Subject: Robot for the coming season

Hello,

I run a school robotics team. We need one driving competition robot this year, with a two-joint arm that picks up soft cones and inflated cubes and puts them on a rack. It is made for us alone, so there is no series to spread tooling over.

A cone weighs 0.65 kg and is 326 mm high on a 213 mm square foot. A cube weighs 0.07 kg and is about 240 mm across. Cones go over pegs 864 and 1,168 mm high, which stand 578 and 1,010 mm behind the edge that stops our bumpers. Our drivers are often 80 mm off line, and they must see from across the field what the robot holds. Stowed to over the high peg should take 4 s at most. We ask 130 N m at the shoulder and 74 N m at the elbow, continuous.

The robot must move sideways without turning, push back when shoved, and reach 4 m/s. Side bumps at 2 m/s are normal. Cable protectors 22 mm high cross the floor. Matches last 2.5 minutes, indoors on dry carpet.

The rules: frame at most 3,048 mm round; at the start, all but the bumpers inside its outline and under 1,372 mm high; never more than 1,219 mm beyond it; 56.7 kg without battery and bumpers. Soft bumpers cover 152 mm each side of every corner and end below 190 mm. Power comes from the standard 12 V, 18 Ah battery (181 x 167 x 77 mm, 5.8 kg), which we change with the bumpers on.

Materials and bought work should stay under €10,000; our own hours are free. We have a school workshop with wood and metal machines and printers. Local firms do sheet metal, welding, casting, machining, gears, heat treatment, coating, plastics and sewing.

Regards,
the team's mentor

The designer's answer:

**How far away the high peg is**

I take a frame 660 mm square; the bumpers' front is then 415.5 mm ahead of its middle and the high peg 1,425.5 mm ahead. The held cone's open foot hangs about 103 mm under the line of the rollers and has to pass over the peg.

I put the shoulder 187 mm ahead of the middle and 865 mm high. A foot 43 mm over the peg is then 1,286 mm away. The upper arm is 702.6 mm long and the cone's foot lies 596 mm from the elbow, 1,298 mm together. It reaches, with 12 mm to spare.

**Choices that settle the layout**

| Question | Taken | Rejected, and why |
|---|---|---|
| Base | Four steered, driven wheels | Skid steering can't move sideways. Mecanum wheels can, but their free rollers give way to a shove |
| Shoulder height | 865 mm | At 600 mm the foot is 1,381 mm away, 83 mm beyond this arm |
| Elbow motor | Low on the tower, by chain | At the elbow, its 0.77 kg takes about 6 of the 70 N m that keep the robot from tipping |
| Grip | Driven rollers | A jaw must open 213 + 2 x 80 = 373 mm for a cone off line, and needs its own closing axis |
| Frame | Riveted tube and gussets | A welded frame needs a fixture for one robot and softens the 6061-T6. The cost aim decides this |

**Keeping four wheels on the floor**

A forward shoulder saves reach but loads the front axles, 276 mm ahead of the middle. With a cone at full level reach I estimate 70 N m of reserve. A 13.7 kg steel bar over the rear rail, 75 mm square, gives 13.7 x 9.81 x 0.569 = 76 N m of that; without it the robot tips. The controller also limits acceleration to about 0.8 m/s² with the arm out. Both figures need testing. An emergency stop shorts the drive motors too, and that limit can't soften it: tipping from speed with the arm out must be worked out before release. A shove from behind can reach the tyres' grip, 4 x 138 N, and at bumper height that adds 552 x 0.105 = 58 N m, which leaves 12; that too needs testing. A bar only 35 mm high weighs 6.4 kg and would leave 30 N m of reserve, against the 50 N m of a shove on that lighter robot.

**What each axis needs and gets**

| Axis | Needs | Motor and reduction give |
|---|---|---|
| Wheel | 138 N x 0.038 m = 5.2 N m to slip at friction 1 | 1 N m x 4.88 x 0.9 = 4.4, peak 6.6 |
| Steering | 276 N x 6 mm = 1.7 N m | 0.19 x 45 x 0.8 = 6.8 |
| Shoulder | about 90 N m, from estimated arm weights | 2 x 0.42 x 198 x 0.8 = 133, peak held to 196 |
| Elbow | about 33 N m | 1 x 93 x 0.8 = 74, peak 110 |
| Gripping roller | about 0.3 N m | 0.5 x 4.7 x 0.9 = 2.1 |

**Chains up the tower**

Two gearmotors drive a low shaft, that a middle shaft, and that a 48-tooth sprocket on each upper arm tube. At 250 N m, which the motors reach at 32 A each, each last chain would pull 125 N m / 72.8 mm = 1.72 kN; at their controllers' 60 A, 3.2 kN. No. 25H chain is allowed 1.1 kN, so this stage is No. 35, allowed 2.1 kN. The weak spot is the shoulder shaft's outer bearing in each upright. The chain pulls 14.6 mm outside it and the next bearing is 20.7 mm further in, so it would take 1.72 x 35.3 / 20.7 = 2.9 kN, over its static rating near 2.4 kN. At 130 N m it takes 1.5 kN. The motors give 133 N m at 17 A each, so the controller limits each to 25 A: that is 133 x 25 / 17 = 196 N m, and 2.9 x 196 / 250 = 2.3 kN on the bearing. That is within a twentieth of its rating and leaves out the arm's weight, so it isn't shown to hold: the full load must be summed, and the current limit lowered if it is over. Each upper arm tube then sees at most 98 N m / 3,420 mm³ = 29 MPa at its bearing seat.

The elbow's drive passes through the shoulder shaft, so its motor must also turn as the shoulder moves. Two chains then run along the arm and pull 755 N each at peak. They bend the elbow shaft, 351 mm between bearings, by up to 76 N m. On 12.7 mm hex that is 76,000 / 213 = 357 MPa. 6061 would yield, so the four chain shafts are hardened and tempered 42CrMo4.

Middle and low shafts sit in eccentrics and the gearmotors in slots, each with 8 mm of take-up. Turnbuckles tighten the elbow chains.

**Wheels that steer without end**

The drive motor stands on the steering axis, so no lead twists. It drives an offset shaft, then bevels to a 76.2 mm wheel. A 72-tooth steering gear in an 80 x 100 x 10 bearing carries two forks. Four screws release the wheel set for a change of tread.

**Catching a cone off line**

Twelve small mecanum wheels in two opposed rows push the cone toward a central drum. With the end wheels they fill 445 mm. Compliant wheels on the rear roller close the grip. A finger roller above turns the other way through crossed cords, to draw in a cube. The side plates are clear, for the drivers.

**Materials and making, for one robot**

| Pieces | Material | Process and what it asks |
|---|---|---|
| Rails, tower, arm tubes | 6061-T6 tube | Sawn, drilled, milled; bearing seats cut in line |
| Pan, gussets, doubler, lamp bracket | 5052-H32, 3 mm | Laser; all flat |
| Module plates, forks, sprocket packers, motor and bearing plates | 6061-T6 | Milled from plate |
| Plate sprockets | 7075-T6 | Milled; turned over for the second tooth chamfer |
| Steering gears | 7075-T6 | Turned, hobbed, bored |
| Offset shafts | C45 | Turned, hobbed, teeth hardened, journal ground |
| Axles; hubs, eccentrics | 7075-T6; 6061-T6 | Turned; hubs broached |
| Chain shafts; jackshafts; roller shafts | 42CrMo4; 7075-T6; 6061-T6 hex tube | Sawn, ends faced |
| Sleeves, pegs, angles | 6061-T6 | Sawn from stock |
| Counterweight | S235 | Sawn, drilled, painted |
| Side plates | Polycarbonate, 3 mm | Milled |
| Roller, jack and cord pulleys, encoder gears, roller spacers, mounts | PA12 | Powder printed; no tooling |
| Bumpers | Plywood, foam, fabric | Sawn, cut, wrapped |

Motors, gearboxes, bearings, chains, belts, bevels, roller wheels and electronics are bought. One hex hub serves all nine places.

**Power and leads**

The battery feeds a 120 A breaker and a distribution hub. Thirteen motor controllers each have a 40 A branch. Two sit on the upper arm, for the intake motors. Their feeds cross the shoulder in a free loop of some 300 mm, and the intake motors' leads take one loose turn round the elbow.

**Building and servicing it**

Join pan, rails and gussets first, then bolt on the wheel modules, each built as a unit. The tower is built as a unit and riveted on while the base is empty. Electrics and counterweight follow, then upper arm, forearm with rollers, chains, battery and bumpers. The battery slides in over the front rail and is then strapped down. The bumpers lift off in two halves.

**Against the brief**

- High peg: met in geometry. With the upper arm at 22° and the forearm at 18°, the foot is 1,013 mm past the bumpers and 43 mm over the peg.
- Low peg: met in geometry, from 380 mm further back and with the cone tilted 15°.
- Cone standing on the floor: not shown. The upper arm stops 30° below level, so the forearm must slope about 45° to grip it; if tests fail, the shoulder's range must grow.
- 80 mm off line: the wheels leave 106 mm on the tighter side; centring to be tested.
- Cube: to be tested. The 192 mm gap squeezes it by about 48 mm.
- Sight of the load: clear side plates; to be tested.
- Stowed to high peg: 218° / 90°/s + 1 s of ramp = 3.4 s; to be tested.
- Joint torques: 133 and 74 N m on paper, for 130 and 74 asked, if the gearing loses only a fifth; if it loses more, the elbow needs a higher reduction. The elbow motor's heating at 40 A is to be tested.
- Sideways travel: met, all four wheels steer.
- Pushing back: 4 x 4.4 / 0.038 = 460 N; to be tested.
- Speed: 4.6 m/s unloaded; to be tested on carpet.
- Side bump at 2 m/s: estimated 1.13 kN on each tower foot rivet, against 2.9 kN for steel ones; to be tested. A full-speed side crash asks about 1.13 x 4.6 / 2 = 2.6 kN of each, also to be tested; aluminium rivets (1.2 kN) would fail in it. Each foot gusset therefore has three rivets in the rail and three in its post: with two, the crash would ask 3.9 kN of each.
- Cable protector: 23.5 mm free under the pan with new treads; 1.5 mm of wear uses up the margin, so treads must be changed sooner. The bevel beside each wheel hangs lower, 10 mm up, and must climb with it; to be tested.
- Frame: met, 2,642 mm round of 3,048.
- Starting height: met, under 1,000 mm of 1,372 with the whiskers up.
- Inside the outline at the start: met in geometry. On the arm the intake motors are widest, 308 mm from the middle, where the frame has 330; the finger shaft and the near jackshaft end just past their collars, at 298 and 301 mm. The blue network loom turns back close in front of its switch, 7 mm inside the frame, and the switch's tie holds it; hanging free it would bulge nearly 50 mm past the front. Before the start we turn the finger roller by hand until its cable-tie whiskers point up or forward; pointing back, they would stand some 40 mm out.
- 1,219 mm beyond the frame: missed as drawn, since full stretch is 1,268 mm. The controller must work out the reach from the joints' encoders and keep the arm bent to 1,200 mm at most, to be tested; the high-peg position needs 1,184 mm, not counting the cone. The limit can't act after an emergency stop: an arm that sinks from the high peg then passes level almost straight, near 1,268 mm, which only the brakes below can prevent.
- Mass: met as drawn. The estimate is 56.3 kg with battery and bumpers. Without the battery's 5.8 kg and the bumpers' 6.9 kg it is 43.6 kg, which leaves 13.1 kg for the arm's brakes, or 56.7 - 1.15 x 43.6 = 6.6 kg if the estimate is 15% low; to be checked once they are sized.
- Bumpers: met, 163 mm at the rear corners for 152 asked, and 169 mm high for 190 allowed.
- Match length: 120 A for 150 s is 5 Ah of 18; to be tested.
- Battery change with bumpers on: it must be tilted in over them; to be tested.
- Indoor use: met while dry; steel rivets in aluminium would corrode if wet.
- Cost: not costed, so €10,000 isn't shown to be enough; bought parts and outside work must be priced before ordering. Riveted stock tube, printed small parts and the shared hub serve it.

There is no brake. A disabled arm sinks against its shorted motors, so it must be stowed before power is cut. An emergency stop can't wait for that, so holding the arm then is missed. Before release the shoulder's and the elbow's drive each need a spring-applied brake with a hand release, which adds mass and needs room. The shoulder's must slip below 200 N m, or lower if the bearing's full load asks it, since the controller can't spare the outer bearings then. The brakes' torque, place and wiring still have to be worked out, and the model doesn't have them yet.

design.py (build123d, millimetres) builds the pieces and their assembly, and ends with product, the parts list, where each made piece names the folder of its shop programs. Its other words: bodies: what moves as one, the first standing still; joins: how the copies of a body hold; joints: a tree, each at 0 in the pose drawn; stops: copies that meet at the end of a range; couples: gears, screws, belts and cables; rolls: how it runs on the floor; cables: drawn only; order: each copy with the way it comes from, and how far; show: about six seconds of the product at work; along: threaded on before the wire is fixed; yearly: how many are made in a year; spec: the ratings, loads, sizes and flows of such a product; drives: what moves each axis; tools: tool points with their payload. Part 1 of 4:

FILE: design.py
"""Cone and cube competition robot: swerve base, A-frame tower, chain-driven two-joint arm, roller intake."""
import math
from collections import defaultdict, namedtuple

from build123d import *


# ---- Stock and standard faces
TUBE_H, TUBE_W, WALL = 50.8, 25.4, 2  # 2 x 1 inch tube
SHEET = 3  # pan, gussets, doubler and clear plates
PLATE = 6  # motor and bearing plates
HEX, HEX_BORE, PLASTIC_BORE = 12.7, 12.75, 12.9  # 1/2 inch hex: shaft, sliding bore in metal, and in printed or moulded plastic
ROLLER_BORE = 9  # the three roller shafts are hex tube, which keeps the arm's end light
LEAD_IN = 0.4  # chamfer of seats and spigots
EDGE_BREAK = 0.3  # of the cut edges of pan, counterweight and the tower's and arm's tubes, which are too long to tumble; it is cut but not drawn
SEAT_FIT, HUB_FIT, CLEAR_FIT = 0.008, 0.015, 0.06  # interference: bearing rings, bevel pinion, seats in polycarbonate
MOTOR_PLAY = 0.03  # of a pinion or pulley on a motor's shaft, whose key drives it
M3_CLEAR, M4_CLEAR, M5_CLEAR, M6_CLEAR, RIVET_HOLE = 3.4, 4.5, 5.5, 6.6, 4.9
BEARING_D, BEARING_B, FLANGE_D, FLANGE_B, RING_D = 28.575, 7.9, 31.1, 1.6, 19.5  # FR8 flanged bearing, hex bore
SMALL_BORE, SMALL_D, SMALL_B, SMALL_FLANGE_D, SMALL_FLANGE_B = 8, 16, 5, 18, 1.1  # F688 flanged bearing
HEX_SEAT, SMALL_SEAT, CLEAR_SEAT = BEARING_D - SEAT_FIT, SMALL_D - SEAT_FIT, BEARING_D - CLEAR_FIT
NUT_HOLE, NUT_HEAD = 6, 0.5  # M4 rivet nut
CRUSH_D, CRUSH_BORE, CRUSH_HOLE = 9, 6.4, 9.1  # sleeves that keep bolts from crushing a tube
WASHER_D, WASHER_T, WIDE_WASHER_D, WIDE_WASHER_T = 15, 1, 18, 1.6  # ISO 7093 M5 and M6
SPACER_D, SPACER_WALL = 19, 2  # spacer tube that slides over the hex
COLLAR_D, COLLAR_B = 32, 12
HUB_D, HUB_T, HUB_BOSS_D, HUB_BOSS, HUB_PILOT_D, HUB_CIRCLE = 57, 7, 25, 9, 25.4, 47.6  # 1.875 inch bolt circle
HUB_ANGLES = (0, 120, 240)
HUB_BORE = 12.8  # slides over hex bar as it is sold; the set screw takes up the play
NEO_D, NEO_L, NEO_PILOT, NEO_BOLTS, MOTOR_SHAFT, NEO_SHAFT = 60, 58, 19.05, 50.8, 8, 35  # CIM motor face and keyed shaft
KEY, KEY_L, KEY_PLAY, SHAFT_FLAT = 2, 6, 0.02, 3.5  # 2 mm key, half sunk; flat of the offset and encoder shafts
Chain = namedtuple("Chain", "pitch roller tooth tip inside wide eye waist")  # tooth: its thickness; tip: over the pitch line; eye, waist: half a plate
LIGHT = Chain(6.35, 3.3, 2.8, 1.4, 3.1, 7.2, 2.9, 2.1)  # ANSI No. 25H, 1.1 kN allowed
HEAVY = Chain(9.525, 5.08, 4.3, 2.1, 4.8, 11.8, 4.4, 3.2)  # ANSI No. 35, 2.1 kN allowed
TOOTH_T = LIGHT.tooth
TOOTH_CHAMFER = 30  # degrees, on both sides from the pitch line out: ANSI B29.1's eighth of a pitch at the tip, which guides the chain on
BELT_PITCH, BELT_W, BELT_BACK, BELT_LAND = 5, 9, 1.2, 0.6  # HTD 5M belt


def pitch_radius(teeth, chain=LIGHT):
    return chain.pitch / 2 / math.sin(math.pi / teeth) if chain else BELT_PITCH * teeth / 2 / math.pi


class Loop:
    """A chain or toothed belt of so many pitches, round a large wheel at the origin and a small one on +x."""

    def __init__(self, large, small, pitches, chain=LIGHT):
        self.large, self.small, self.pitches, self.chain = large, small, pitches, chain
        self.pitch = chain.pitch if chain else BELT_PITCH
        self.r1, self.r2 = pitch_radius(large, chain), pitch_radius(small, chain)
        self.centres = pitches * self.pitch / 2
        for _ in range(30):
            self.slope = math.degrees(math.asin((self.r1 - self.r2) / self.centres))
            self.wrap = small * (0.5 - self.slope / 180)
            self.run = (pitches - self.wrap - large * (0.5 + self.slope / 180)) / 2
            self.centres = self.run * self.pitch / math.cos(math.radians(self.slope))

    def timed(self, heading, large_turn):
        """Lays the loop toward heading on a large wheel that stands at large_turn; gives the small wheel's turn."""
        self.heading = heading
        self.phase = (90 - self.slope - large_turn + heading) * self.large / 360 % 1
        return heading + 90 - self.slope - (self.phase - self.run) % 1 * 360 / self.small

    def point(self, s, out=0.0):
        """The place s pitches on, clockwise, and out from the pitch line."""
        s, top = (s + self.phase) % self.pitches, 90 - self.slope
        if s < self.run:
            return polar(self.r1 + out, top) + polar(s * self.pitch, -self.slope)
        if s < self.run + self.wrap:
            return Vector(self.centres, 0) + polar(self.r2 + out, top - (s - self.run) * 360 / self.small)
        if s < 2 * self.run + self.wrap:
            return Vector(self.centres, 0) + polar(self.r2 + out, -top) - polar((s - self.run - self.wrap) * self.pitch, self.slope)
        return polar(self.r1 + out, -top - (s - 2 * self.run - self.wrap) * 360 / self.large)


def polar(r, degrees):
    return Vector(r * math.cos(math.radians(degrees)), r * math.sin(math.radians(degrees)))


def xy(v):
    return v.X, v.Y


# ---- Chassis
FRAME = 330.2  # half the side
PAN_Z = 30  # top of the floor pan; only low heads lie under it, so that it clears a 22 mm cable protector
DECK = PAN_Z + TUBE_H  # top of the rails
RAIL = FRAME - TUBE_W / 2  # middle of the outer rails
RAIL_END = 212
TOWER_X, TOWER_Y = 187, 140  # the uprights stand on the two cross rails
MODULE_BOLTS = (RAIL_END - 12.7, RAIL_END - 38.1)
SIDE_RIVETS, END_RIVETS, CROSS_RIVETS = (-140, 0, 140), (-90, 0, 90), (-245, -90, 90, 245)  # pan to rails
WINDOW, WINDOW_PITCH = 40, 50  # pockets of the pan
SIDE_BRACKETS, END_BRACKETS = (-100, 100), (-55, 55)  # bumper brackets
RAIL_GUSSET = [(0, 0), (0, -40), (-27.5, 0), (-55, 0)]  # rivets, from where two rails meet
WEIGHT = (75, 316, 75)  # steel counterweight across the rear rails, in the bumpers' gap
WEIGHT_AT, WEIGHT_HOLES, WEIGHT_HOLE_D = WEIGHT[0] / 2 - FRAME, [(10, s * 70) for s in (1, -1)], 14
GUSSET_BOLTS = [(0, -20), (-41, 0)]  # the counterweight's screws, through rail and gusset
WEIGHT_THREAD, RIVET_ROOM = 15, (12, 3)  # under the counterweight
FOOT_RAIL, FOOT_POST = [(-40, 55), (40, 55), (0, 55)], [(0, 100), (0, 135), (0, 117.5)]  # rivets of a foot gusset

# ---- Wheel module: the drive motor stands on the steering axis
MODULE = 276  # steering axis from the robot's middle
WHEEL_D, WHEEL_B, RIM_D = 76.2, 25, 66
AXLE_Z = WHEEL_D / 2
GEAR_M, BACKLASH = 1.25, 0.12
STEER_TEETH, PINION_TEETH, OFFSET_TEETH = 72, 16, 26
BEVEL_TEETH, BEVEL_PINION_TEETH, BEVEL_FACE = 45, 15, 8
OFFSET = GEAR_M * (PINION_TEETH + OFFSET_TEETH) / 2
ENCODER_ANGLE, STEER_ANGLE = 225, 150
ENCODER_AT = xy(polar(GEAR_M * STEER_TEETH, ENCODER_ANGLE))  # its gear turns one to one with the fork
STEER_AT = xy(polar(GEAR_M * (STEER_TEETH + PINION_TEETH) / 2, STEER_ANGLE))
RING_BORE, RING_OD, RING_B = 80, 100, 10  # 6816 ring bearing
RING_SHOULDER, RING_LIP, RING_SEAT = 85, 95, RING_OD - 0.045  # the seat is N7
RING_SCREWS = [xy(polar(53.8, 57 + 90 * k)) for k in range(4)]  # their large washers cover the outer ring's whole face
MODULE_T, POST_L = 12.7, 19
POSTS = [(40, 40), (-61, -8), (30, -52)]
STEER_H, STEER_FACE = 20.5, 7  # the steering gear's height over the deck, and its teeth
WEB_WINDOWS = [(-36, -36), (-3, -41)]  # each fork screw can be steered under the second, to change a wheel
STEER_WINDOWS = [((25, 0), 20), ((-25, 0), 20), ((0, -26), 16)]
SHOULDER_D, STEP = 10, 0.5  # shaft shoulders touch the inner ring only
SPUR_FACE, PINION_FACE = 6, 7
SPUR_Z = DECK + STEER_H + SMALL_FLANGE_B + STEP
MOTOR_PLATE_Z = DECK + MODULE_T + POST_L
FORK_Y, FORK_T, FORK_HALF, FORK_SCREW, FORK_WINDOW, FORK_NOSE = 25, 8, 29.5, 22, 11.5, 13  # the forks' corners trap the ring bearing's inner ring
FORK_SCREWS = [(x * FORK_SCREW, y * (FORK_Y + FORK_T / 2)) for x in (1, -1) for y in (1, -1)]
FORK_DOWEL, DOWEL_D, DOWEL_L, DOWEL_DEPTH, DOWEL_FIT, DOWEL_PLAY = 15.5, 3, 10, 6, 0.01, 0.02  # two dowels set each fork, and so the bevel mesh
FORK_DOWELS = [(x * FORK_DOWEL, y * (FORK_Y + FORK_T / 2)) for x in (1, -1) for y in (1, -1)]
RIB_D, RIB_B = 69, 6  # the tread is stretched over this rib, which takes the sideways scrub
AXLE_HALF = FORK_Y - SMALL_FLANGE_B - STEP
BEVEL_BACK, BEVEL_PINION_Z = 13, 58.6  # the wheel bevel's back from the wheel's middle; the pinion's small end
STEER_BOLTS, STEER_PILOT, ENCODER_BOLTS, ENCODER_CASE = 32, 22, 30, (18, 40, 10)

# ---- Tower and arm drives; in a link's own frame u runs along it, v across it and w toward the near side
SMALL_TEETH, LARGE_TEETH, RELAY_TEETH, LOW_TEETH = 16, 72, 66, 44
SHOULDER_TEETH, HEAVY_TEETH = 48, 12
SHOULDER_CHAIN, MIDDLE_CHAIN = Loop(SHOULDER_TEETH, HEAVY_TEETH, 90, HEAVY), Loop(LARGE_TEETH, SMALL_TEETH, 132)
LOW_CHAIN, RELAY_CHAIN = Loop(LOW_TEETH, SMALL_TEETH, 60), Loop(RELAY_TEETH, SMALL_TEETH, 238)
ELBOW_CHAIN, TURNBUCKLE = Loop(LARGE_TEETH, SMALL_TEETH, 266), 44  # at this link of the lower run it stays 6 mm off the teeth at the elbow's end
SHOULDER_RANGE, ELBOW_RANGE = (-65, 205), (-136, 175)  # the arm is stowed at 205 and -136, inside the frame
SHOULDER_Z, TOWER_TOP = 865, 920
MIDDLE_Z = SHOULDER_Z - SHOULDER_CHAIN.centres
LOW_Z = MIDDLE_Z - MIDDLE_CHAIN.centres
MOTOR_Z = LOW_Z - LOW_CHAIN.centres
RELAY_HEADING = -95.75  # the elbow motor lies behind the shoulder motors
ELBOW_MOTOR_U, ELBOW_MOTOR_Z = xy(Vector(0, SHOULDER_Z) + polar(RELAY_CHAIN.centres, RELAY_HEADING))
TOWER_IN, TOWER_OUT = TOWER_Y - TUBE_W / 2, TOWER_Y + TUBE_W / 2
SPROCKET_HUB = 9.7  # a small sprocket, from its teeth to the end of its hub
OUTER_W = TOWER_OUT + FLANGE_B + SPROCKET_HUB  # planes of the chains
HEAVY_HUB, HEAVY_SET = 10.7, 6.2
SHOULDER_W = TOWER_OUT + FLANGE_B + HEAVY_HUB
INNER_W = -(TOWER_IN - FLANGE_B - SPROCKET_HUB)
MIDDLE_W, RELAY_W, ELBOW_W = (60, -6), 32, (85, -70)
MOTOR_BOLTS = (MOTOR_Z + NEO_BOLTS / 2, MOTOR_Z - NEO_BOLTS / 2)
# Chains are tightened from the top down: middle and low shaft lie in eccentrics, the three gearmotors in slots. All are drawn at the top, for new chain
TAKE_UP, OUTPUT_CLEAR = 8, 20
THROW = TAKE_UP / 2
ECCENTRIC_D, ECCENTRIC_PLAY, ECCENTRIC_FLANGE, ECCENTRIC_LOCK = 40, 0.04, 64, 26
SPANNER_HOLES, SPANNER_D = [xy(polar(ECCENTRIC_LOCK, a)) for a in (-30, -150)], 5
ECCENTRIC_Z = (MIDDLE_Z - THROW, LOW_Z - THROW)
LOCK_BOLTS = (ECCENTRIC_Z[0] + ECCENTRIC_LOCK, ECCENTRIC_Z[0] - ECCENTRIC_LOCK, ECCENTRIC_Z[1] - ECCENTRIC_LOCK)
CROSS_U, CROSS_Z, CROSS_BOLT_Z = -TUBE_H, 181, 177.5  # a cross tube behind the uprights ties them and carries the elbow motor
MOUNT_Z, ELBOW_FACE_W = CROSS_Z + TUBE_W / 2, 15
MOUNT_L, MOUNT_FOOT, MOUNT_H, MOUNT_T = 44, 40, 90, 5
MOUNT_BOLTS = [(u, RELAY_W + 2) for u in (-49, -67)]
GEARBOX_L, OUTPUT_L = 30, 50
BRACE_FOOT, BRACE_LEAN, BRACE_L = -214, 14, 710
BRACE_RIVETS, UPRIGHT_RIVETS = (582, 638, 694), (645, 700, 755, 810, 903)
GUSSET_Z = 625
BRACE_GUSSET = -205
BRACE_TAPE, BRACE_TIE, TOWER_TIE, FEED_ROOM = 175, 485, 912, 10  # the arm's feed is tied to the back of each brace and upright
ENCODER_D, ENCODER_B, ENCODER_HOLES = 60, 12, [(-20, 13), (-20, -13)]
ENCODER_TOP = NUT_HEAD + ENCODER_B + 0.3  # its hub stands proud of its case
LAMP_AT, LAMP_BOLTS, LAMP_HOLE = (54, 520), (505, 535), 22.5  # 22 mm panel device

# ---- Upper arm
ARM_ANGLE, ARM_L, ARM_TAIL, ARM_NOSE = 35.4, ELBOW_CHAIN.centres, 32, 25
ARM_IN = SHOULDER_W + HEAVY.tooth / 2 + PLATE
ARM_OUT = ARM_IN + TUBE_W
ARM_BOLTS, PACKER_SCREWS = [(u, v) for u in (38, 54) for v in (13, -13)], [(-22, 13), (-22, -13)]
PACKER_BORE = FLANGE_D + 0.05  # sits on the bearing's flange, which takes the chain's pull off the bolts
GRID_PITCH, GRID_D, GRID_START, GRID_COUNT = 12.7, 5, 467, 17
NEAR_TAPE, FAR_TAPE, TAPE_W = 434, 355, 40
ROOT_TIE, NEAR_TIES, FAR_TIES, FORE_TIE = 160, (310, 600), (235, 620), 143

# ---- The stowed arm rests on two padded pegs on the far side, one on the brace and one in the forearm
PEG_D, PEG_HOLE, PAD_D, PAD_L, PEG_THREAD = 16, 16.1, 25, 25, 16
PEG_REACH = (TUBE_H + PAD_D) / 2  # from the upper arm's middle line
STOWED = polar(1, ARM_ANGLE + SHOULDER_RANGE[1] + 90)  # across the stowed upper arm
BRACE_PEG = (PEG_REACH - STOWED.dot(Vector(BRACE_FOOT, DECK - SHOULDER_Z))) / STOWED.dot(polar(1, 90 - BRACE_LEAN))

# ---- Forearm and intake
FORE_ANGLE, FORE_H, FORE_W, FORE_WALL, FORE_TAIL, FORE_END, FORE_IN = 10.6, 60, 25, 1.5, 32, 615, 250
FORE_OUT = FORE_IN + FORE_W
FORE_PEG = PEG_REACH / math.sin(math.radians(ARM_ANGLE - FORE_ANGLE - ELBOW_RANGE[0]))
REAR, FRONT, FINGER = (478, 0), (670, 0), (583, 227)
MOTOR_TEETH, JACK_IN_TEETH, JACK_OUT_TEETH, ROLLER_TEETH = 14, 28, 18, 42
MOTOR_BELT = Loop(JACK_IN_TEETH, MOTOR_TEETH, 48, chain=None)
REAR_BELT, FRONT_BELT = (Loop(ROLLER_TEETH, JACK_OUT_TEETH, n, chain=None) for n in (110, 151))
NEAR_JACK, FAR_JACK = REAR[0] - REAR_BELT.centres, FRONT[0] - FRONT_BELT.centres
INTAKE_MOTOR_ANGLE = 256
INTAKE_MOTOR = xy(polar(MOTOR_BELT.centres, INTAKE_MOTOR_ANGLE))
JACK_BOLTS = [(u, v) for u in (-27, 27) for v in (-18, 18)]
JACK_STUB = 301
DOUBLER, ARM_CRUSH = (147, 408), FORE_W - FORE_WALL
CLEAR_START, CLEAR_NOSE, CLEAR_APEX = 410, 34, 21
CLEAR_BOLTS = [(u, v) for u in (510, 600) for v in (-14, 14)]
SPARE_HOLES = [(u, v) for u in (535, 560) for v in (-14, 14)]
CLEAR_HOLES, DOUBLER_HOLE = [(535, 102), (545, 76)], (400, 14)
SHAFT_CLEAR = 30
ROLLER_END, JACK_END = FORE_IN - SHEET - FLANGE_B, FORE_IN - PLATE - FLANGE_B  # faces of the inner bearings
ROLLER_OUT = FORE_OUT + SHEET + FLANGE_B
PULLEY_START, MOTOR_BELT_W, ROLLER_BELT_W, PULLEY_FACE = 213, 235, 221, 11
CORD_D, CORD_PULLEY_D, CORD_PASS = 4, 30, 2.2  # crossed, so that finger and front roller draw a cube in together
CORD_PULLEY_B = FORE_W - 2 * (BEARING_B - FLANGE_B - SHEET)
WHEEL_PITCH, FINGER_WHEELS, FINGER_STUB = 53, 9, 298
LARGE_PITCH, LARGE_WHEELS = 64, 4  # with a 3 inch wheel at each end they span the mecanum rows
WHEEL_SCREWS = [xy(polar(18.5, 90 + 120 * k)) for k in range(3)]
SMALL_WHEEL, END_WHEEL, LARGE_WHEEL = (50.8, 12.7), (76.2, 19), (101.6, 25.4)  # diameter and width
MECANUM_B, MECANUM_COUNT, DRUM_B = 26, 6, 38
WHISKERS = [(92, -5), (42, -6), (-72, -13), (20, 228), (-230, 205)]  # place on the shaft, and turn
CONE_W = -26.5

# ---- Bumpers: two halves of plywood, foam rolls and cloth
BUMPER_Z, BOARD_H, BOARD_T, ROLL_D, ROLL_BORE, CLOTH = 105.5, 125, 19, 63.5, 20, 0.4
ROLL_Y = CLOTH + BOARD_T + ROLL_D / 2
CLOTH_GAP, CLOTH_BEND = 5, 1
BUMPER_PLAY = 2  # round the frame, so that a half lifts off
BUMPER = FRAME + BUMPER_PLAY
BUMPER_SIDE, BUMPER_FRONT, BUMPER_REAR = 2 * BUMPER, BUMPER - 0.7, 165
CORNER_LEG, CORNER_H, CORNER_T, CORNER_SCREWS, CORNER_RISE = 50.8, 56, 3, (20, 40), 34
BRACKET_L, BRACKET_FOOT, BRACKET_H, BRACKET_T, BRACKET_SCREWS = 64, 30, 40, 5, (-20, 20)
PILOT_D, PILOT_DEPTH = 3, 15

# ---- Electrics on the pan
BATTERY, BATTERY_AT = (167, 181, 77), (178.5, 30)
STOP_L, STOP_RIVETS, STOP_HOLE, STOP_PLAY = 80, (-28, 28), 15, 1.5
STRAP_Y, STRAP_W, STRAP_T = 78, 25, 1.5
HUB_SIZE, HUB_AT, HUB_SCREWS, HUB_TAB = (111, 225, 32), (-72, 0), (101.6, 215.9), 5
RIO_SIZE, RIO_AT, RIO_SCREWS = (143, 146, 30), (-222, -20), (130, 133)
CONTROLLER = (35, 70, 25)
BAY_Y, BAY_X = 228, {"rear drive": -147, "rear steer": -105, "shoulder": -60, "front steer": 95, "front drive": 145}
ELBOW_CONTROLLER_AT, GYRO_AT, PLUG_AT = (30, 60), (25, -30), (170, -106)
BREAKER_AT, PEDESTAL, BREAKER_BASE, BREAKER_HOLES = (20, -222), (74, 50, 48), 16, [(29, -17), (-29, 17)]
STOPS = [(BATTERY_AT[0] + s * (BATTERY[0] / 2 + STOP_PLAY), 10, -90 * s) for s in (1, -1)] + [(BATTERY_AT[0], BATTERY_AT[1] - BATTERY[1] / 2 - STOP_PLAY, 180)]


def corners(centre, size):
    return [(centre[0] + i * size[0] / 2, centre[1] + j * size[1] / 2) for i in (1, -1) for j in (1, -1)]


def on_brace(length):
    """A point of the brace's middle line, in the tower's frame."""
    return xy(Vector(BRACE_FOOT, DECK) + polar(length, 90 - BRACE_LEAN))


def bolt_pair(centre, spacing, angle):
    return [xy(Vector(centre) + polar(s * spacing / 2, angle)) for s in (1, -1)]


def stop_place(x, y, turn):
    return Pos(x, y, PAN_Z) * Rot(0, 0, turn)


# ======== Sketches and features that many pieces share
LOW = (Align.CENTER, Align.CENTER, Align.MIN)


def hull(*circles):
    """The outline stretched round circles (x, y, r), given anticlockwise."""
    normals = []
    for (x0, y0, r0), (x1, y1, r1) in zip(circles, circles[1:] + circles[:1]):
        normals.append(math.degrees(math.atan2(y1 - y0, x1 - x0) - math.acos((r0 - r1) / math.hypot(x1 - x0, y1 - y0))))
    with BuildSketch() as outline:
        with BuildLine():
            for k, (x, y, r) in enumerate(circles):
                before, after, (xn, yn, rn) = normals[k - 1], normals[k], circles[(k + 1) % len(circles)]
                CenterArc((x, y), r, before, (after - before) % 360)
                Line(Vector(x, y) + polar(r, after), Vector(xn, yn) + polar(rn, after))
        make_face()
    return outline.sketch


def section(*points):
    """Half of a round piece, from points (radius, z)."""
    with BuildSketch(Plane.XZ) as half:
        with BuildLine():
            Polyline(*points, close=True)
        make_face()
    return half.sketch


def holes(points, d, plane=Plane.XY, depth=None):
    """Holes square to a plane: right through, or depth below it."""
    with BuildSketch(plane) as circles:
        with Locations(*points):
            Circle(d / 2)
    extrude(circles.sketch, amount=depth or 400, dir=-plane.z_dir, both=depth is None, mode=Mode.SUBTRACT)


def slots(points, d, way, plane=Plane.XY, depth=None):
    """Slots from each point, as far as a chain's take-up toward way (degrees)."""
    with BuildSketch(plane) as shapes:
        with Locations(*[Vector(p) + polar(TAKE_UP / 2, way) for p in points]):
            SlotCenterToCenter(TAKE_UP, d, rotation=way)
    extrude(shapes.sketch, amount=depth or 400, dir=-plane.z_dir, both=depth is None, mode=Mode.SUBTRACT)


def lead_in(points, d, z, side=1):
    """Chamfers the mouths of bores on the face at z that looks up (1) or down (-1)."""
    with Locations(*[Location((x, y, z - side * LEAD_IN), (0 if side > 0 else 180, 0, 0)) for x, y in points]):
        Cone(d / 2, d / 2 + 2 * LEAD_IN, 2 * LEAD_IN, align=LOW, mode=Mode.SUBTRACT)


def hex_bore(flats=HEX_BORE):
    with BuildSketch() as hexagon:
        RegularPolygon(flats / 2, 6, major_radius=False)
    extrude(hexagon.sketch, amount=300, both=True, mode=Mode.SUBTRACT)


def d_section(play=0.0):
    """An 8 mm shaft with its flat toward +x, or a bore for it."""
    with BuildSketch() as shape:
        Circle((MOTOR_SHAFT + play) / 2)
        split(bisect_by=Plane.YZ.offset(SHAFT_FLAT + max(play, 0) / 2), keep=Keep.BOTTOM)
    return shape.sketch


def keyed_bore(length):
    """A bore for a motor's shaft, with its keyway toward +x."""
    with BuildSketch() as shape:
        Circle((MOTOR_SHAFT + MOTOR_PLAY) / 2)
        Rectangle((MOTOR_SHAFT + KEY) / 2 + 0.1, KEY + KEY_PLAY, align=(Align.MIN, Align.CENTER))
    extrude(shape.sketch, amount=length, both=True, mode=Mode.SUBTRACT)


def flank(teeth, module):
    """Root, foot, middle and tip of an involute flank, as (radius, degrees from the tooth's middle)."""
    pitch, pressure = module * teeth / 2, math.radians(20)
    base, root, tip = pitch * math.cos(pressure), pitch - 1.25 * module, pitch + module
    involute = lambda a: math.tan(a) - a
    half = lambda r: math.degrees((math.pi * module - BACKLASH) / 4 / pitch + involute(pressure) - involute(math.acos(min(base / r, 1))))
    foot = max(base, root + 0.3 * module)
    return [(r, half(r)) for r in (root, foot, (foot + tip) / 2, tip)]


def spur(teeth, z=0):
    """A spur gear's outline, a tooth on +x."""
    (root, a0), (foot, a1), (mid, a2), (tip, a3) = flank(teeth, GEAR_M)
    step = 360 / teeth
    edges = []
    for t in (k * step for k in range(teeth)):
        for s in (-1, 1):
            edges.append(Edge.make_line(polar(root, t + s * a0), polar(foot, t + s * a1)))
            edges.append(Edge.make_three_point_arc(polar(foot, t + s * a1), polar(mid, t + s * a2), polar(tip, t + s * a3)))
        edges.append(Edge.make_three_point_arc(polar(tip, t - a3), polar(tip, t), polar(tip, t + a3)))
        edges.append(Edge.make_line(polar(root, t + a0), polar(root, t + step - a0)))
    return flat_face(edges, z)


def flat_face(edges, z):
    face = Face(Wire.combine(edges)[0])
    return (face if face.normal_at().Z > 0 else -face).moved(Pos(0, 0, z))


def sprocket(teeth, chain=LIGHT):
    """A sprocket's outline, a gap on +x, on the underside of its teeth."""
    seat, r, step = chain.roller / 2 + 0.08, pitch_radius(teeth, chain), 360 / teeth
    lean = 20 + 60 / teeth  # of the flanks, from the gap's middle line
    end = Vector(r, 0) + polar(seat, 90 + lean)
    tip = end + polar((chain.tip + seat * math.sin(math.radians(lean))) / math.cos(math.radians(lean)), lean)
    edges = []
    for t in (k * step for k in range(teeth)):
        at = lambda p, s, turn=t: Vector(p.X, s * p.Y).rotate(Axis.Z, turn)
        edges += [Edge.make_line(at(tip, -1), at(end, -1)), Edge.make_three_point_arc(at(end, -1), polar(r - seat, t), at(end, 1))]
        edges += [Edge.make_line(at(end, 1), at(tip, 1)), Edge.make_line(at(tip, 1), at(tip, -1, t + step))]
    return flat_face(edges, -chain.tooth / 2)


def pulley(teeth, z):
    """A toothed pulley's outline, a groove on +x."""
    r, step, edges = pitch_radius(teeth, None) - BELT_LAND - 0.05, 360 / teeth, []
    half = math.degrees(1.8 / r)
    for t in (k * step for k in range(teeth)):
        edges.append(Edge.make_three_point_arc(polar(r, t - half), polar(r - 2, t), polar(r, t + half)))
        edges.append(Edge.make_three_point_arc(polar(r, t + half), polar(r, t + step / 2), polar(r, t + step - half)))
    return flat_face(edges, z)


def box_tube(start, end, high, wide, wall):
    """Adds a rectangular tube along x, high along y and wide along z."""
    with BuildSketch(Plane.YZ.offset(start)) as walls:
        Rectangle(high, wide)
        Rectangle(high - 2 * wall, wide - 2 * wall, mode=Mode.SUBTRACT)
    extrude(walls.sketch, amount=end - start)


def angle_bar(length, foot, rise, wall=WALL):
    """Adds an angle along x, with its foot toward +y and its other leg up."""
    with BuildSketch(Plane.YZ) as legs:
        Polygon((0, 0), (foot, 0), (foot, wall), (wall, wall), (wall, rise), (0, rise), align=None)
    extrude(legs.sketch, amount=length / 2, both=True)


def rounded_box(size, radius, z=0, at=(0, 0)):
    with BuildSketch(Plane.XY.offset(z)) as plan:
        with Locations(at):
            RectangleRounded(size[0], size[1], radius)
    extrude(plan.sketch, amount=size[2])


def sleeve(outside, bore, length):
    with BuildPart() as piece:
        Cylinder(outside / 2, length, align=LOW)
        holes([(0, 0)], bore)
    return piece.part


# ======== Chassis; a rail's own y is up
RAIL_TOP, RAIL_BOTTOM = Plane.ZX.offset(TUBE_H / 2), Plane.ZX.offset(-TUBE_H / 2 + WALL + 1)


def outer_rail(brackets, below, above):
    with BuildPart() as rail:
        box_tube(-RAIL_END, RAIL_END, TUBE_H, TUBE_W, WALL)
        holes([(0, s * x) for x in MODULE_BOLTS for s in (1, -1)] + [(0, x) for x in brackets], M5_CLEAR, RAIL_TOP)
        holes([(0, x) for x in below], RIVET_HOLE, RAIL_BOTTOM, WALL + 2)
        if above:
            holes([(0, x) for x in above], RIVET_HOLE, RAIL_TOP, WALL + 1)
    return rail.part


def make_side_rail():
    return outer_rail(SIDE_BRACKETS, SIDE_RIVETS, ())


def make_end_rail():
    return outer_rail([*END_BRACKETS, *(s * (TOWER_Y + GUSSET_BOLTS[0][1]) for s in (1, -1))], END_RIVETS, [s * (TOWER_Y + y) for x, y in RAIL_GUSSET if x == 0 for s in (1, -1)])


def make_cross_rail():
    with BuildPart() as rail:
        box_tube(TUBE_W - FRAME, FRAME - TUBE_W, TUBE_H, TUBE_W, WALL)
        holes([(0, x) for x in CROSS_RIVETS], RIVET_HOLE, RAIL_BOTTOM, WALL + 2)
        holes([(0, -RAIL - GUSSET_BOLTS[1][0])], M5_CLEAR, RAIL_TOP)
        holes([(0, s * (RAIL + x)) for x, y in RAIL_GUSSET if x for s in (1, -1)], RIVET_HOLE, RAIL_TOP, WALL + 1)
        holes([(TOWER_X + foot + u, z - PAN_Z - TUBE_H / 2) for foot in (0, BRACE_GUSSET) for u, z in FOOT_RAIL], RIVET_HOLE)
    return rail.part


PAN_RIVETS = [p for s in (1, -1) for p in [(x, s * RAIL) for x in SIDE_RIVETS] + [(s * RAIL, y) for y in END_RIVETS] + [(x, s * TOWER_Y) for x in CROSS_RIVETS]]
CORNER_BOLTS = [p for a in MODULE_BOLTS for i in (1, -1) for j in (1, -1) for p in ((i * a, j * RAIL), (j * RAIL, i * a))]
BUMPER_BOLTS = [(x, s * RAIL) for s in (1, -1) for x in SIDE_BRACKETS] + [(RAIL, y) for y in END_BRACKETS]
STOP_HOLES = [xy((stop_place(*stop) * Pos(x, STOP_HOLE)).position) for stop in STOPS for x in STOP_RIVETS]
BREAKER_BOLTS = [(BREAKER_AT[0] + x, BREAKER_AT[1] + y) for x, y in BREAKER_HOLES]
STRAP_SLOTS = bolt_pair((BATTERY_AT[0], STRAP_Y), BATTERY[0] + 4, 0)
WINDOW_ROWS = [(j * WINDOW_PITCH, 12) for j in range(-2, 3)] + [(s * (BAY_Y + j * WINDOW_PITCH), 8) for s in (1, -1) for j in (-1, 0, 1)]
WINDOWS = [((k - (count - 1) / 2) * WINDOW_PITCH, y) for y, count in WINDOW_ROWS for k in range(count)]


def at_rear(points):
    """Points of a rail gusset, at both rear gussets."""
    return [(-RAIL - x, s * (TOWER_Y + y)) for x, y in points for s in (1, -1)]


def pocket_is_free(at):
    """No fastener lies in it, and the battery doesn't stand on it."""
    apart = lambda p, size: any(abs(a - b) > (WINDOW + s) / 2 for a, b, s in zip(at, p, size))
    fixings = STOP_HOLES + STRAP_SLOTS + BREAKER_BOLTS + corners(HUB_AT, HUB_SCREWS) + corners(RIO_AT, RIO_SCREWS) + [GYRO_AT, PLUG_AT]
    return all(apart(p, (12, 12)) for p in fixings) and apart(BATTERY_AT, (BATTERY[0] - WINDOW, BATTERY[1] - WINDOW))


def make_floor_pan():
    with BuildPart() as pan:
        with BuildSketch():
            Rectangle(2 * FRAME, 2 * RAIL_END)
            Rectangle(2 * RAIL_END, 2 * FRAME)
            fillet(vertices(), 6)
            with Locations(*STRAP_SLOTS):
                RectangleRounded(4, STRAP_W + 4, 1.5, mode=Mode.SUBTRACT)
            with Locations(*filter(pocket_is_free, WINDOWS)):
                RectangleRounded(WINDOW, WINDOW, 5, mode=Mode.SUBTRACT)
        extrude(amount=SHEET)
        holes(PAN_RIVETS + STOP_HOLES, RIVET_HOLE)
        holes(CORNER_BOLTS + BUMPER_BOLTS + BREAKER_BOLTS + at_rear(GUSSET_BOLTS) + corners(HUB_AT, HUB_SCREWS), M5_CLEAR)
        holes(corners(RIO_AT, RIO_SCREWS), M3_CLEAR)
    return pan.part


def make_rail_gusset():
    with BuildPart() as gusset:
        extrude(hull(*[(*RAIL_GUSSET[k], 10) for k in (0, 3, 1)]), amount=SHEET)
        holes(RAIL_GUSSET, RIVET_HOLE)
        holes(GUSSET_BOLTS, M5_CLEAR)
    return gusset.part


WEIGHT_SCREWS, WEIGHT_RIVETS = ([(x - WEIGHT_AT, y) for x, y in at_rear(points)] for points in (GUSSET_BOLTS, RAIL_GUSSET))


def make_counterweight():
    with BuildPart() as weight:
        Box(*WEIGHT, align=LOW)
        holes(WEIGHT_HOLES, WEIGHT_HOLE_D)
        for points, d, depth in ((WEIGHT_RIVETS, *RIVET_ROOM), (WEIGHT_SCREWS, 5, WEIGHT_THREAD), (WEIGHT_SCREWS, 4.2, WEIGHT_THREAD + 3)):  # tapped M5
            holes(points, d, Plane.XY.offset(depth), depth)
    return weight.part


def make_battery_stop():
    with BuildPart() as stop:
        angle_bar(STOP_L, TUBE_W, TUBE_W)
        holes([(x, STOP_HOLE) for x in STOP_RIVETS], RIVET_HOLE)
    return stop.part


def make_breaker_pedestal():
    with BuildPart() as pedestal:
        rounded_box(PEDESTAL, 5)
        with Locations((0, 0, PEDESTAL[2] / 2)):
            Box(PEDESTAL[0] - 30, PEDESTAL[1], PEDESTAL[2] - 8, mode=Mode.SUBTRACT)
        holes(BREAKER_HOLES, M5_CLEAR + 0.2)
    return pedestal.part


# ======== Wheel module
def make_module_plate():
    edge, arm, inner = FRAME - MODULE, MODULE_BOLTS[1] - MODULE - 12, RAIL - TUBE_W / 2 - MODULE
    with BuildPart() as plate:
        with BuildSketch():
            Polygon((edge, edge), (arm, edge), (arm, inner), (-80, 20), (-64, -32), (-32, -64), (20, -80), (inner, arm), (edge, arm), align=None)
            fillet(vertices(), 8)
        extrude(amount=MODULE_T)
        holes([(0, 0)], RING_LIP)
        Cylinder(RING_SEAT / 2, RING_B, align=LOW, mode=Mode.SUBTRACT)
        lead_in([(0, 0)], RING_SEAT, 0, -1)
        holes(RING_SCREWS + POSTS, 5)  # tapped M5
        holes([p for a in MODULE_BOLTS for p in ((a - MODULE, RAIL - MODULE), (RAIL - MODULE, a - MODULE))], M5_CLEAR)
    return plate.part


def make_steering_gear():
    teeth_z, c = STEER_H - STEER_FACE, LEAD_IN
    spigot = RING_BORE / 2 + SEAT_FIT
    with BuildPart() as gear:
        revolve(section((0, 0), (spigot - c, 0), (spigot, c), (spigot, RING_B), (RING_SHOULDER / 2, RING_B), (RING_SHOULDER / 2, teeth_z), (0, teeth_z)), Axis.Z)
        extrude(spur(STEER_TEETH, teeth_z), amount=STEER_FACE)
        top = Plane.XY.offset(STEER_H)
        holes([(0, 0), (0, OFFSET)], SMALL_SEAT)
        lead_in([(0, 0), (0, OFFSET)], SMALL_SEAT, STEER_H)
        lead_in([(0, OFFSET)], SMALL_SEAT, 0, -1)
        holes(FORK_SCREWS, M4_CLEAR)
        holes(FORK_SCREWS, 8, top, 4.5)
        holes(FORK_DOWELS, DOWEL_D + DOWEL_PLAY, Plane.XY.offset(DOWEL_DEPTH), DOWEL_DEPTH)
        for at, d in STEER_WINDOWS:
            holes([at], d)
    return gear.part


def make_fork():
    top = DECK - AXLE_Z
    with BuildPart() as fork:
        with BuildSketch():
            with BuildLine():
                knee = Vector(FORK_HALF, top - 18)
                touch = polar(FORK_NOSE, math.degrees(math.atan2(knee.Y, knee.X) - math.acos(FORK_NOSE / knee.length)))
                Polyline(touch, knee, (FORK_HALF, top), (-FORK_HALF, top), (-knee.X, knee.Y), (-touch.X, touch.Y))
                ThreePointArc((-touch.X, touch.Y), (0, -FORK_NOSE), touch)
            make_face()
            with Locations((0, top)):
                RectangleRounded(2 * FORK_WINDOW, 52, 4, mode=Mode.SUBTRACT)  # room for the bevel pinion
        extrude(amount=FORK_T)
        holes([(0, 0)], SMALL_SEAT)
        lead_in([(0, 0)], SMALL_SEAT, FORK_T)
        for d, depth in ((4, 11), (3.3, 14)):  # tapped M4
            holes([(FORK_T / 2, s * FORK_SCREW) for s in (1, -1)], d, Plane.ZX.offset(top), depth)
        holes([(FORK_T / 2, s * FORK_DOWEL) for s in (1, -1)], DOWEL_D - DOWEL_FIT, Plane.ZX.offset(top), DOWEL_DEPTH)
    return fork.part


JOURNAL, AXLE_JOURNAL = (SMALL_BORE + SEAT_FIT) / 2, (SMALL_BORE - 0.02) / 2  # the axle slides out of its bearings
AXLE_HEX = HEX - 0.05  # milled flats, which slide into the 1/2 inch hex bores of bevel and hub


def make_axle():
    end = AXLE_HALF + STEP + SMALL_B
    with BuildPart() as axle:
        with BuildSketch():
            RegularPolygon(AXLE_HEX / 2, 6, major_radius=False)
        extrude(amount=AXLE_HALF)
        revolve(section((0, AXLE_HALF), (AXLE_JOURNAL, AXLE_HALF), (AXLE_JOURNAL, end - LEAD_IN), (AXLE_JOURNAL - LEAD_IN, end), (0, end)), Axis.Z)
        mirror(about=Plane.XY)
    return axle.part


def make_wheel_hub():
    half, rim, c = WHEEL_B / 2, RIM_D / 2, LEAD_IN
    with BuildPart() as hub:
        revolve(section((0, -BEVEL_BACK), (11, -BEVEL_BACK), (11, -half), (rim - c, -half), (rim, c - half), (rim, half - c), (rim - c, half), (10, half), (10, AXLE_HALF - c), (10 - c, AXLE_HALF), (0, AXLE_HALF)), Axis.Z)
        Cylinder(RIB_D / 2, RIB_B)
        hex_bore()
        holes([xy(polar(21, 60 * k)) for k in range(6)], 16)
    return hub.part


OFFSET_SHAFT_L, OFFSET_FLAT = SPUR_Z - BEVEL_PINION_Z, 20


def make_offset_shaft():
    with BuildPart() as shaft:
        extrude(spur(OFFSET_TEETH), amount=SPUR_FACE)
        revolve(section((0, 0), (SHOULDER_D / 2, 0), (SHOULDER_D / 2, -STEP), (JOURNAL, -STEP), (JOURNAL, LEAD_IN - OFFSET_SHAFT_L), (JOURNAL - LEAD_IN, -OFFSET_SHAFT_L), (0, -OFFSET_SHAFT_L)), Axis.Z)
        with Locations((SHAFT_FLAT + 1, 0, -OFFSET_SHAFT_L)):
            Box(2, SMALL_BORE, OFFSET_FLAT, align=LOW, mode=Mode.SUBTRACT)  # flat for the bevel pinion
    return shaft.part


def make_encoder_gear():
    with BuildPart() as gear:
        extrude(spur(STEER_TEETH), amount=SPUR_FACE)
        extrude(d_section(0.2), amount=SPUR_FACE, mode=Mode.SUBTRACT)
        holes([xy(polar(25, 60 * k)) for k in range(6)], 20)
    return gear.part


DRIVE_SCREWS, STEER_SCREWS = bolt_pair((0, 0), NEO_BOLTS, ENCODER_ANGLE + 90), bolt_pair(STEER_AT, STEER_BOLTS, STEER_ANGLE + 90)
ENCODER_SCREWS = bolt_pair(ENCODER_AT, ENCODER_BOLTS, ENCODER_ANGLE + 90)


def make_module_motor_plate():
    with BuildPart() as plate:
        extrude(hull((*POSTS[0], 8), (*STEER_AT, 22), (*ENCODER_AT, 22), (*POSTS[2], 8)), amount=PLATE)
        holes([(0, 0)], NEO_PILOT + 0.05)
        holes([STEER_AT], STEER_PILOT + 0.05)
        holes([ENCODER_AT], MOTOR_SHAFT + 1)
        holes(POSTS + DRIVE_SCREWS, M5_CLEAR)
        holes(STEER_SCREWS, M3_CLEAR)
        holes(ENCODER_SCREWS, 3)  # tapped M3
        holes(WEB_WINDOWS, 22)
    return plate.part


def make_module_post():
    return sleeve(10, 5.4, POST_L)


# ======== Tower; an upright's own x is the height over the floor
def make_upright():
    top = TUBE_W / 2
    inner_face, motor = Plane.XY.offset(top), [(z, 0) for z in MOTOR_BOLTS]
    with BuildPart() as upright:
        box_tube(DECK, TOWER_TOP, TUBE_H, TUBE_W, WALL)
        for seats, d in (([(SHOULDER_Z, 0)], HEX_SEAT), ([(z, 0) for z in ECCENTRIC_Z], ECCENTRIC_D)):
            holes(seats, d)
            lead_in(seats, d, top)
            lead_in(seats, d, -top, -1)
        holes([(z, 0) for z in UPRIGHT_RIVETS] + [(z, u) for u, z in FOOT_POST], RIVET_HOLE)
        holes([(z, 0) for z in LAMP_BOLTS + LOCK_BOLTS], M5_CLEAR)
        holes([(z, 0) for z in LAMP_BOLTS + LOCK_BOLTS], CRUSH_HOLE, inner_face, WALL + 1)
        slots([(MOTOR_Z, 0)], OUTPUT_CLEAR, 180)
        slots(motor, M5_CLEAR, 180)
        slots(motor, CRUSH_HOLE, 180, inner_face, WALL + 1)
        holes([(SHOULDER_Z + a, b) for a, b in ENCODER_HOLES], NUT_HOLE, inner_face, WALL + 1)
        holes([(0, CROSS_BOLT_Z)], CRUSH_HOLE, Plane.ZX)
    return upright.part


def make_eccentric():
    """Its body passes both walls of an upright; a bolt through the flange's half-round slot locks it."""
    body, flange, c = (ECCENTRIC_D - ECCENTRIC_PLAY) / 2, ECCENTRIC_FLANGE / 2, LEAD_IN
    with BuildPart() as eccentric:
        revolve(section((0, -TUBE_W), (body - c, -TUBE_W), (body, c - TUBE_W), (body, 0), (flange, 0), (flange, SHEET), (0, SHEET)), Axis.Z)
        holes([(THROW, 0)], HEX_SEAT)
        lead_in([(THROW, 0)], HEX_SEAT, SHEET)
        lead_in([(THROW, 0)], HEX_SEAT, -TUBE_W, -1)
        holes(SPANNER_HOLES, SPANNER_D)
        with BuildSketch():
            SlotArc(Edge.make_circle(ECCENTRIC_LOCK, start_angle=0, end_angle=180), M5_CLEAR)
        extrude(amount=SHEET, mode=Mode.SUBTRACT)
    return eccentric.part


def make_brace():
    foot = [xy(Vector(BRACE_GUSSET + u - BRACE_FOOT, z - DECK).rotate(Axis.Z, BRACE_LEAN - 90)) for u, z in FOOT_POST]
    with BuildPart() as brace:
        box_tube(-10, BRACE_L, TUBE_W, TUBE_W, WALL)
        split(bisect_by=Plane((0, 0, 0), z_dir=polar(1, BRACE_LEAN)))  # stands flat on the cross rail
        holes(foot + [(x, 0) for x in BRACE_RIVETS], RIVET_HOLE)
        holes([(BRACE_PEG, 0)], M6_CLEAR)
    return brace.part


TOWER_RIVETS = [(0, z) for z in UPRIGHT_RIVETS] + [on_brace(x) for x in BRACE_RIVETS]


def make_tower_gusset():
    r = 6
    edge, heel = TUBE_H / 2 - r, on_brace((GUSSET_Z + r - DECK) / math.cos(math.radians(BRACE_LEAN)))
    with BuildPart() as gusset:
        extrude(hull((edge, GUSSET_Z + r, r), (edge, TOWER_TOP - r, r), (-edge, TOWER_TOP - r, r), (heel[0] - 7, heel[1], r)), amount=SHEET)
        holes(TOWER_RIVETS, RIVET_HOLE)
        holes([(0, SHOULDER_Z)], COLLAR_D + 1)
        holes([(b, SHOULDER_Z + a) for a, b in ENCODER_HOLES], 8)  # over the encoder's rivet nuts
        holes([on_brace(BRACE_PEG)], M6_CLEAR)
    return gusset.part


def make_foot_gusset():
    with BuildPart() as gusset:
        extrude(hull((*FOOT_RAIL[0], 14), (*FOOT_RAIL[1], 14), (*FOOT_POST[1], 16)), amount=SHEET)
        holes(FOOT_RAIL + FOOT_POST, RIVET_HOLE)
    return gusset.part


def hex_shaft(far, near, bore=None):
    """1/2 inch hex between two places along w, with the corners of both ends chamfered."""
    flat = HEX / 2 - LEAD_IN
    with BuildPart() as shaft:
        with BuildSketch(Plane.XY.offset(far)):
            RegularPolygon(HEX / 2, 6, major_radius=False)
        extrude(amount=near - far)
        revolve(section((0, far), (flat, far), (flat + 2, far + 2), (flat + 2, near - 2), (flat, near), (0, near)), Axis.Z, mode=Mode.INTERSECT)
        if bore:
            holes([(0, 0)], bore)
    return shaft.part


def make_low_shaft():
    return hex_shaft(-173, 184)


def make_middle_shaft():
    return hex_shaft(-172, 172)


def make_shoulder_shaft():
    return hex_shaft(-214, 255)


def make_elbow_shaft():
    return hex_shaft(-294, 294)


def make_roller_shaft():
    return hex_shaft(-305, 305, ROLLER_BORE)


def make_finger_shaft():
    return hex_shaft(-298, FINGER_STUB, ROLLER_BORE)


def make_near_jackshaft():
    return hex_shaft(PULLEY_START - COLLAR_B - 2, JACK_STUB)


def make_far_jackshaft():
    return hex_shaft(PULLEY_START - COLLAR_B - 2, 298)


HUB_HOLES = [xy(polar(HUB_CIRCLE / 2, a)) for a in HUB_ANGLES]
HUB_SET = HUB_T + HUB_BOSS / 2


def make_hex_hub():
    pilot, top, c = (HUB_PILOT_D - 0.05) / 2, HUB_T + HUB_BOSS, LEAD_IN
    with BuildPart() as hub:
        revolve(section((0, -TOOTH_T), (pilot - c, -TOOTH_T), (pilot, c - TOOTH_T), (pilot, 0), (HUB_D / 2, 0), (HUB_D / 2, HUB_T - c), (HUB_D / 2 - c, HUB_T),
                        (HUB_BOSS_D / 2, HUB_T), (HUB_BOSS_D / 2, top - c), (HUB_BOSS_D / 2 - c, top), (0, top)), Axis.Z)
        hex_bore(HUB_BORE)
        holes(HUB_HOLES, 5)  # tapped M5
        holes([(HUB_SET, 0)], 4, Plane.ZX.offset(HUB_BOSS_D / 2), HUB_BOSS_D / 2)  # tapped M4 onto a flat of the shaft
    return hub.part


def plate_sprocket(teeth, bore, bolts, chain=LIGHT):
    r, half = pitch_radius(teeth, chain), chain.tooth / 2
    point = r + half / math.tan(math.radians(TOOTH_CHAMFER))  # where the two chamfers would meet
    with BuildPart() as wheel:
        extrude(sprocket(teeth, chain), amount=chain.tooth)
        revolve(section((0, -half), (r, -half), (point, 0), (r, half), (0, half)), Axis.Z, mode=Mode.INTERSECT)
        holes([(0, 0)], bore)
        holes(bolts, M5_CLEAR)
    return wheel.part


def make_large_sprocket():
    return plate_sprocket(LARGE_TEETH, HUB_PILOT_D, HUB_HOLES)


def make_relay_sprocket():
    return plate_sprocket(RELAY_TEETH, HUB_PILOT_D, HUB_HOLES)


def make_low_sprocket():
    return plate_sprocket(LOW_TEETH, HUB_PILOT_D, HUB_HOLES)


def make_shoulder_sprocket():
    return plate_sprocket(SHOULDER_TEETH, HUB_PILOT_D, ARM_BOLTS + PACKER_SCREWS, HEAVY)


def make_cross_tube():
    """Its own x is w, and its y is u."""
    with BuildPart() as tube:
        box_tube(-TOWER_OUT, TOWER_OUT, TUBE_H, TUBE_W, WALL)
        bolts = [(CROSS_BOLT_Z - CROSS_Z, s * TOWER_Y) for s in (1, -1)]
        holes(bolts, M6_CLEAR, Plane.ZX)
        holes(bolts, CRUSH_HOLE, Plane.ZX.offset(TUBE_H / 2), WALL + 1)
        holes([(w, u - CROSS_U) for u, w in MOUNT_BOLTS], M5_CLEAR)
        holes([(w, u - CROSS_U) for u, w in MOUNT_BOLTS], CRUSH_HOLE, Plane.XY.offset(TUBE_W / 2), WALL + 1)
    return tube.part


MOUNT_HOLES = [(ELBOW_MOTOR_U - u, w - ELBOW_FACE_W) for u, w in MOUNT_BOLTS]

def make_elbow_motor_plate():
    """An angle that stands on the cross tube."""
    motor = 0, ELBOW_MOTOR_Z - MOUNT_Z
    with BuildPart() as plate:
        angle_bar(MOUNT_L, MOUNT_FOOT, MOUNT_H, MOUNT_T)
        holes(MOUNT_HOLES, M5_CLEAR)
        slots([motor], OUTPUT_CLEAR, 270, Plane.XZ)
        slots(bolt_pair(motor, NEO_BOLTS, 90), M5_CLEAR, 270, Plane.XZ)
    return plate.part


def peg(length):
    with BuildPart() as rod:
        Cylinder(PEG_D / 2, length, align=LOW)
        chamfer(rod.edges().filter_by(GeomType.CIRCLE), LEAD_IN)
        for d, depth in ((6, PEG_THREAD), (5, PEG_THREAD + 4)):  # tapped M6
            holes([(0, 0)], d, Plane.XY.offset(depth), depth)
    return rod.part


SHOULDER_PEG_L, ELBOW_PEG_L = ARM_OUT - TOWER_OUT - SHEET, FORE_OUT - FORE_WALL - ARM_IN


def make_shoulder_peg():
    return peg(SHOULDER_PEG_L)


def make_elbow_peg():
    return peg(ELBOW_PEG_L)


def make_tower_crush_sleeve():
    return sleeve(CRUSH_D, CRUSH_BORE, TUBE_W - WALL)


def make_cross_sleeve():
    """Passes an upright and stands on the cross tube's rear wall; it locates the two as well."""
    return sleeve(CRUSH_D, CRUSH_BORE, 2 * TUBE_H - WALL)


def make_gearbox_post():
    return sleeve(10, 5.4, TUBE_W)


def spacer(length):
    return sleeve(SPACER_D, SPACER_D - 2 * SPACER_WALL, length)


def make_low_spacer():
    return spacer(SPROCKET_HUB - TOOTH_T / 2)


def make_shoulder_spacer():
    return spacer(ARM_IN - TOWER_OUT - 2 * FLANGE_B)


def make_elbow_spacer():
    return spacer(FORE_OUT - TOOTH_T - ARM_OUT - FLANGE_B)


def make_lamp_bracket():
    with BuildPart() as bracket:
        extrude(hull((0, LAMP_BOLTS[1], 10), (0, LAMP_BOLTS[0], 10), (*LAMP_AT, 26)), amount=SHEET)
        holes([LAMP_AT], LAMP_HOLE)
        holes([(0, z) for z in LAMP_BOLTS], M5_CLEAR)
    return bracket.part


SWITCH_MOUNT = (TUBE_W, 120, 43)


def make_switch_mount():
    with BuildPart() as mount:
        rounded_box(SWITCH_MOUNT, 3)
        with Locations((0, 30, SWITCH_MOUNT[2] / 2), (0, -30, SWITCH_MOUNT[2] / 2)):
            Box(TUBE_W, 48, SWITCH_MOUNT[2] - 8, mode=Mode.SUBTRACT)
    return mount.part


def make_cable_guide():
    with BuildPart() as guide:
        rounded_box((TUBE_W, 46, 19), 3)
        with Locations((0, 0, 9.5)):
            Box(TUBE_W - 6, 46, 13, mode=Mode.SUBTRACT)
    return guide.part


# ======== Arm
def make_upper_arm_tube():
    seats, top = [(0, 0), (ARM_L, 0)], TUBE_W / 2
    with BuildPart() as tube:
        box_tube(-ARM_TAIL, ARM_L + ARM_NOSE, TUBE_H, TUBE_W, WALL)
        holes(seats, HEX_SEAT)
        lead_in(seats, HEX_SEAT, top)
        lead_in(seats, HEX_SEAT, -top, -1)
        holes(ARM_BOLTS, M5_CLEAR)
        holes(ARM_BOLTS, CRUSH_HOLE, Plane.XY.offset(top), WALL + 1)
        holes(ENCODER_HOLES, NUT_HOLE, Plane.XY.offset(top), WALL + 1)
        holes([(ARM_L + u, v) for u, v in ENCODER_HOLES], NUT_HOLE, Plane.XY.offset(WALL + 1 - top), WALL + 1)
        holes([(GRID_START + k * GRID_PITCH, j * GRID_PITCH) for k in range(GRID_COUNT) for j in (-1, 0, 1)], GRID_D)
    return tube.part


def make_sprocket_packer():
    with BuildPart() as packer:
        extrude(hull(*[(*at, 10) for at in (ARM_BOLTS[3], ARM_BOLTS[2], *PACKER_SCREWS)]), amount=PLATE)
        holes([(0, 0)], PACKER_BORE)
        lead_in([(0, 0)], PACKER_BORE, 0, -1)
        holes(ARM_BOLTS, M5_CLEAR)
        holes(PACKER_SCREWS, 5)  # tapped M5
    return packer.part


def make_forearm_tube():
    with BuildPart() as tube:
        box_tube(-FORE_TAIL, FORE_END, FORE_H, FORE_W, FORE_WALL)
        holes([(0, 0)], HUB_PILOT_D)
        holes([(NEAR_JACK, 0), (FAR_JACK, 0), REAR], SHAFT_CLEAR)
        holes(CLEAR_BOLTS, CRUSH_HOLE)
        holes(HUB_HOLES + SPARE_HOLES + [(jack + u, v) for jack in (NEAR_JACK, FAR_JACK) for u, v in JACK_BOLTS], M5_CLEAR)
        holes(HUB_HOLES, CRUSH_HOLE, Plane.XY.offset(FORE_W / 2), FORE_WALL + 1)
        holes([(FORE_PEG, 0)], M6_CLEAR)
        holes([(FORE_PEG, 0)], PEG_HOLE, Plane.XY.offset(FORE_W / 2), FORE_WALL + 1)
    return tube.part


def make_arm_crush_sleeve():
    return sleeve(CRUSH_D, CRUSH_BORE, ARM_CRUSH)


def make_clear_sleeve():
    """Passes the tube and both clear plates, so that the bolt's force stays off them."""
    return sleeve(CRUSH_D, CRUSH_BORE, FORE_W + 2 * SHEET)


def make_doubler():
    with BuildPart() as doubler:
        rounded_box((DOUBLER[1] - DOUBLER[0], FORE_H, SHEET), 2, at=(sum(DOUBLER) / 2, 0))
        holes([(NEAR_JACK, 0), (FAR_JACK, 0)], SHAFT_CLEAR)
        holes([(NEAR_JACK + u, v) for u, v in JACK_BOLTS] + [DOUBLER_HOLE], M5_CLEAR)
    return doubler.part


def make_bearing_plate():
    with BuildPart() as plate:
        rounded_box((74, FORE_H, PLATE), 5)
        holes([(0, 0)], HEX_SEAT)
        lead_in([(0, 0)], HEX_SEAT, PLATE)
        holes(JACK_BOLTS, M5_CLEAR)
    return plate.part


INTAKE_SCREWS = bolt_pair(INTAKE_MOTOR, NEO_BOLTS, INTAKE_MOTOR_ANGLE + 90)


def make_intake_motor_plate():
    with BuildPart() as plate:
        extrude(hull((30, 23, 7), (-30, 23, 7), (*INTAKE_MOTOR, 32), (30, -23, 7)), amount=PLATE)
        holes([(0, 0)], HEX_SEAT)
        holes([INTAKE_MOTOR], NEO_PILOT + 0.05)
        holes(JACK_BOLTS + INTAKE_SCREWS, M5_CLEAR)
    return plate.part


def make_clear_plate():
    r, half = 6, FORE_H / 2
    with BuildPart() as plate:
        extrude(hull((CLEAR_START + r, r - half, r), (*FRONT, CLEAR_NOSE), (*FINGER, CLEAR_APEX), (CLEAR_START + r, 55, r)), amount=SHEET)
        holes([REAR, FRONT, FINGER], CLEAR_SEAT)
        holes(CLEAR_BOLTS, CRUSH_HOLE)
        holes(SPARE_HOLES + CLEAR_HOLES, M5_CLEAR)
    return plate.part


def toothed_wheel(teeth, belt_w, start):
    """Adds a toothed rim with a flange on its inner side, for a belt in the plane belt_w."""
    z = belt_w - PULLEY_FACE / 2 - PULLEY_START
    with Locations((0, 0, start)):
        Cylinder(pitch_radius(teeth, None) + 2.5, z - start, align=LOW)
    extrude(pulley(teeth, z), amount=PULLEY_FACE)
    return z + PULLEY_FACE


def make_roller_pulley():
    with BuildPart() as wheel:
        top = toothed_wheel(ROLLER_TEETH, ROLLER_BELT_W, 0)
        with Locations((0, 0, top)):
            Cylinder(pitch_radius(ROLLER_TEETH, None) + 2.5, 2, align=LOW)
        Cylinder(SPACER_D / 2, ROLLER_END - PULLEY_START, align=LOW)
        holes([xy(polar(20, 60 * k)) for k in range(6)], 14)
        hex_bore(PLASTIC_BORE)
    return wheel.part


def make_jack_pulley():
    with BuildPart() as wheel:
        top = toothed_wheel(JACK_OUT_TEETH, ROLLER_BELT_W, 0)
        toothed_wheel(JACK_IN_TEETH, MOTOR_BELT_W, top)
        Cylinder(SPACER_D / 2, JACK_END - PULLEY_START, align=LOW)
        hex_bore(PLASTIC_BORE)
    return wheel.part
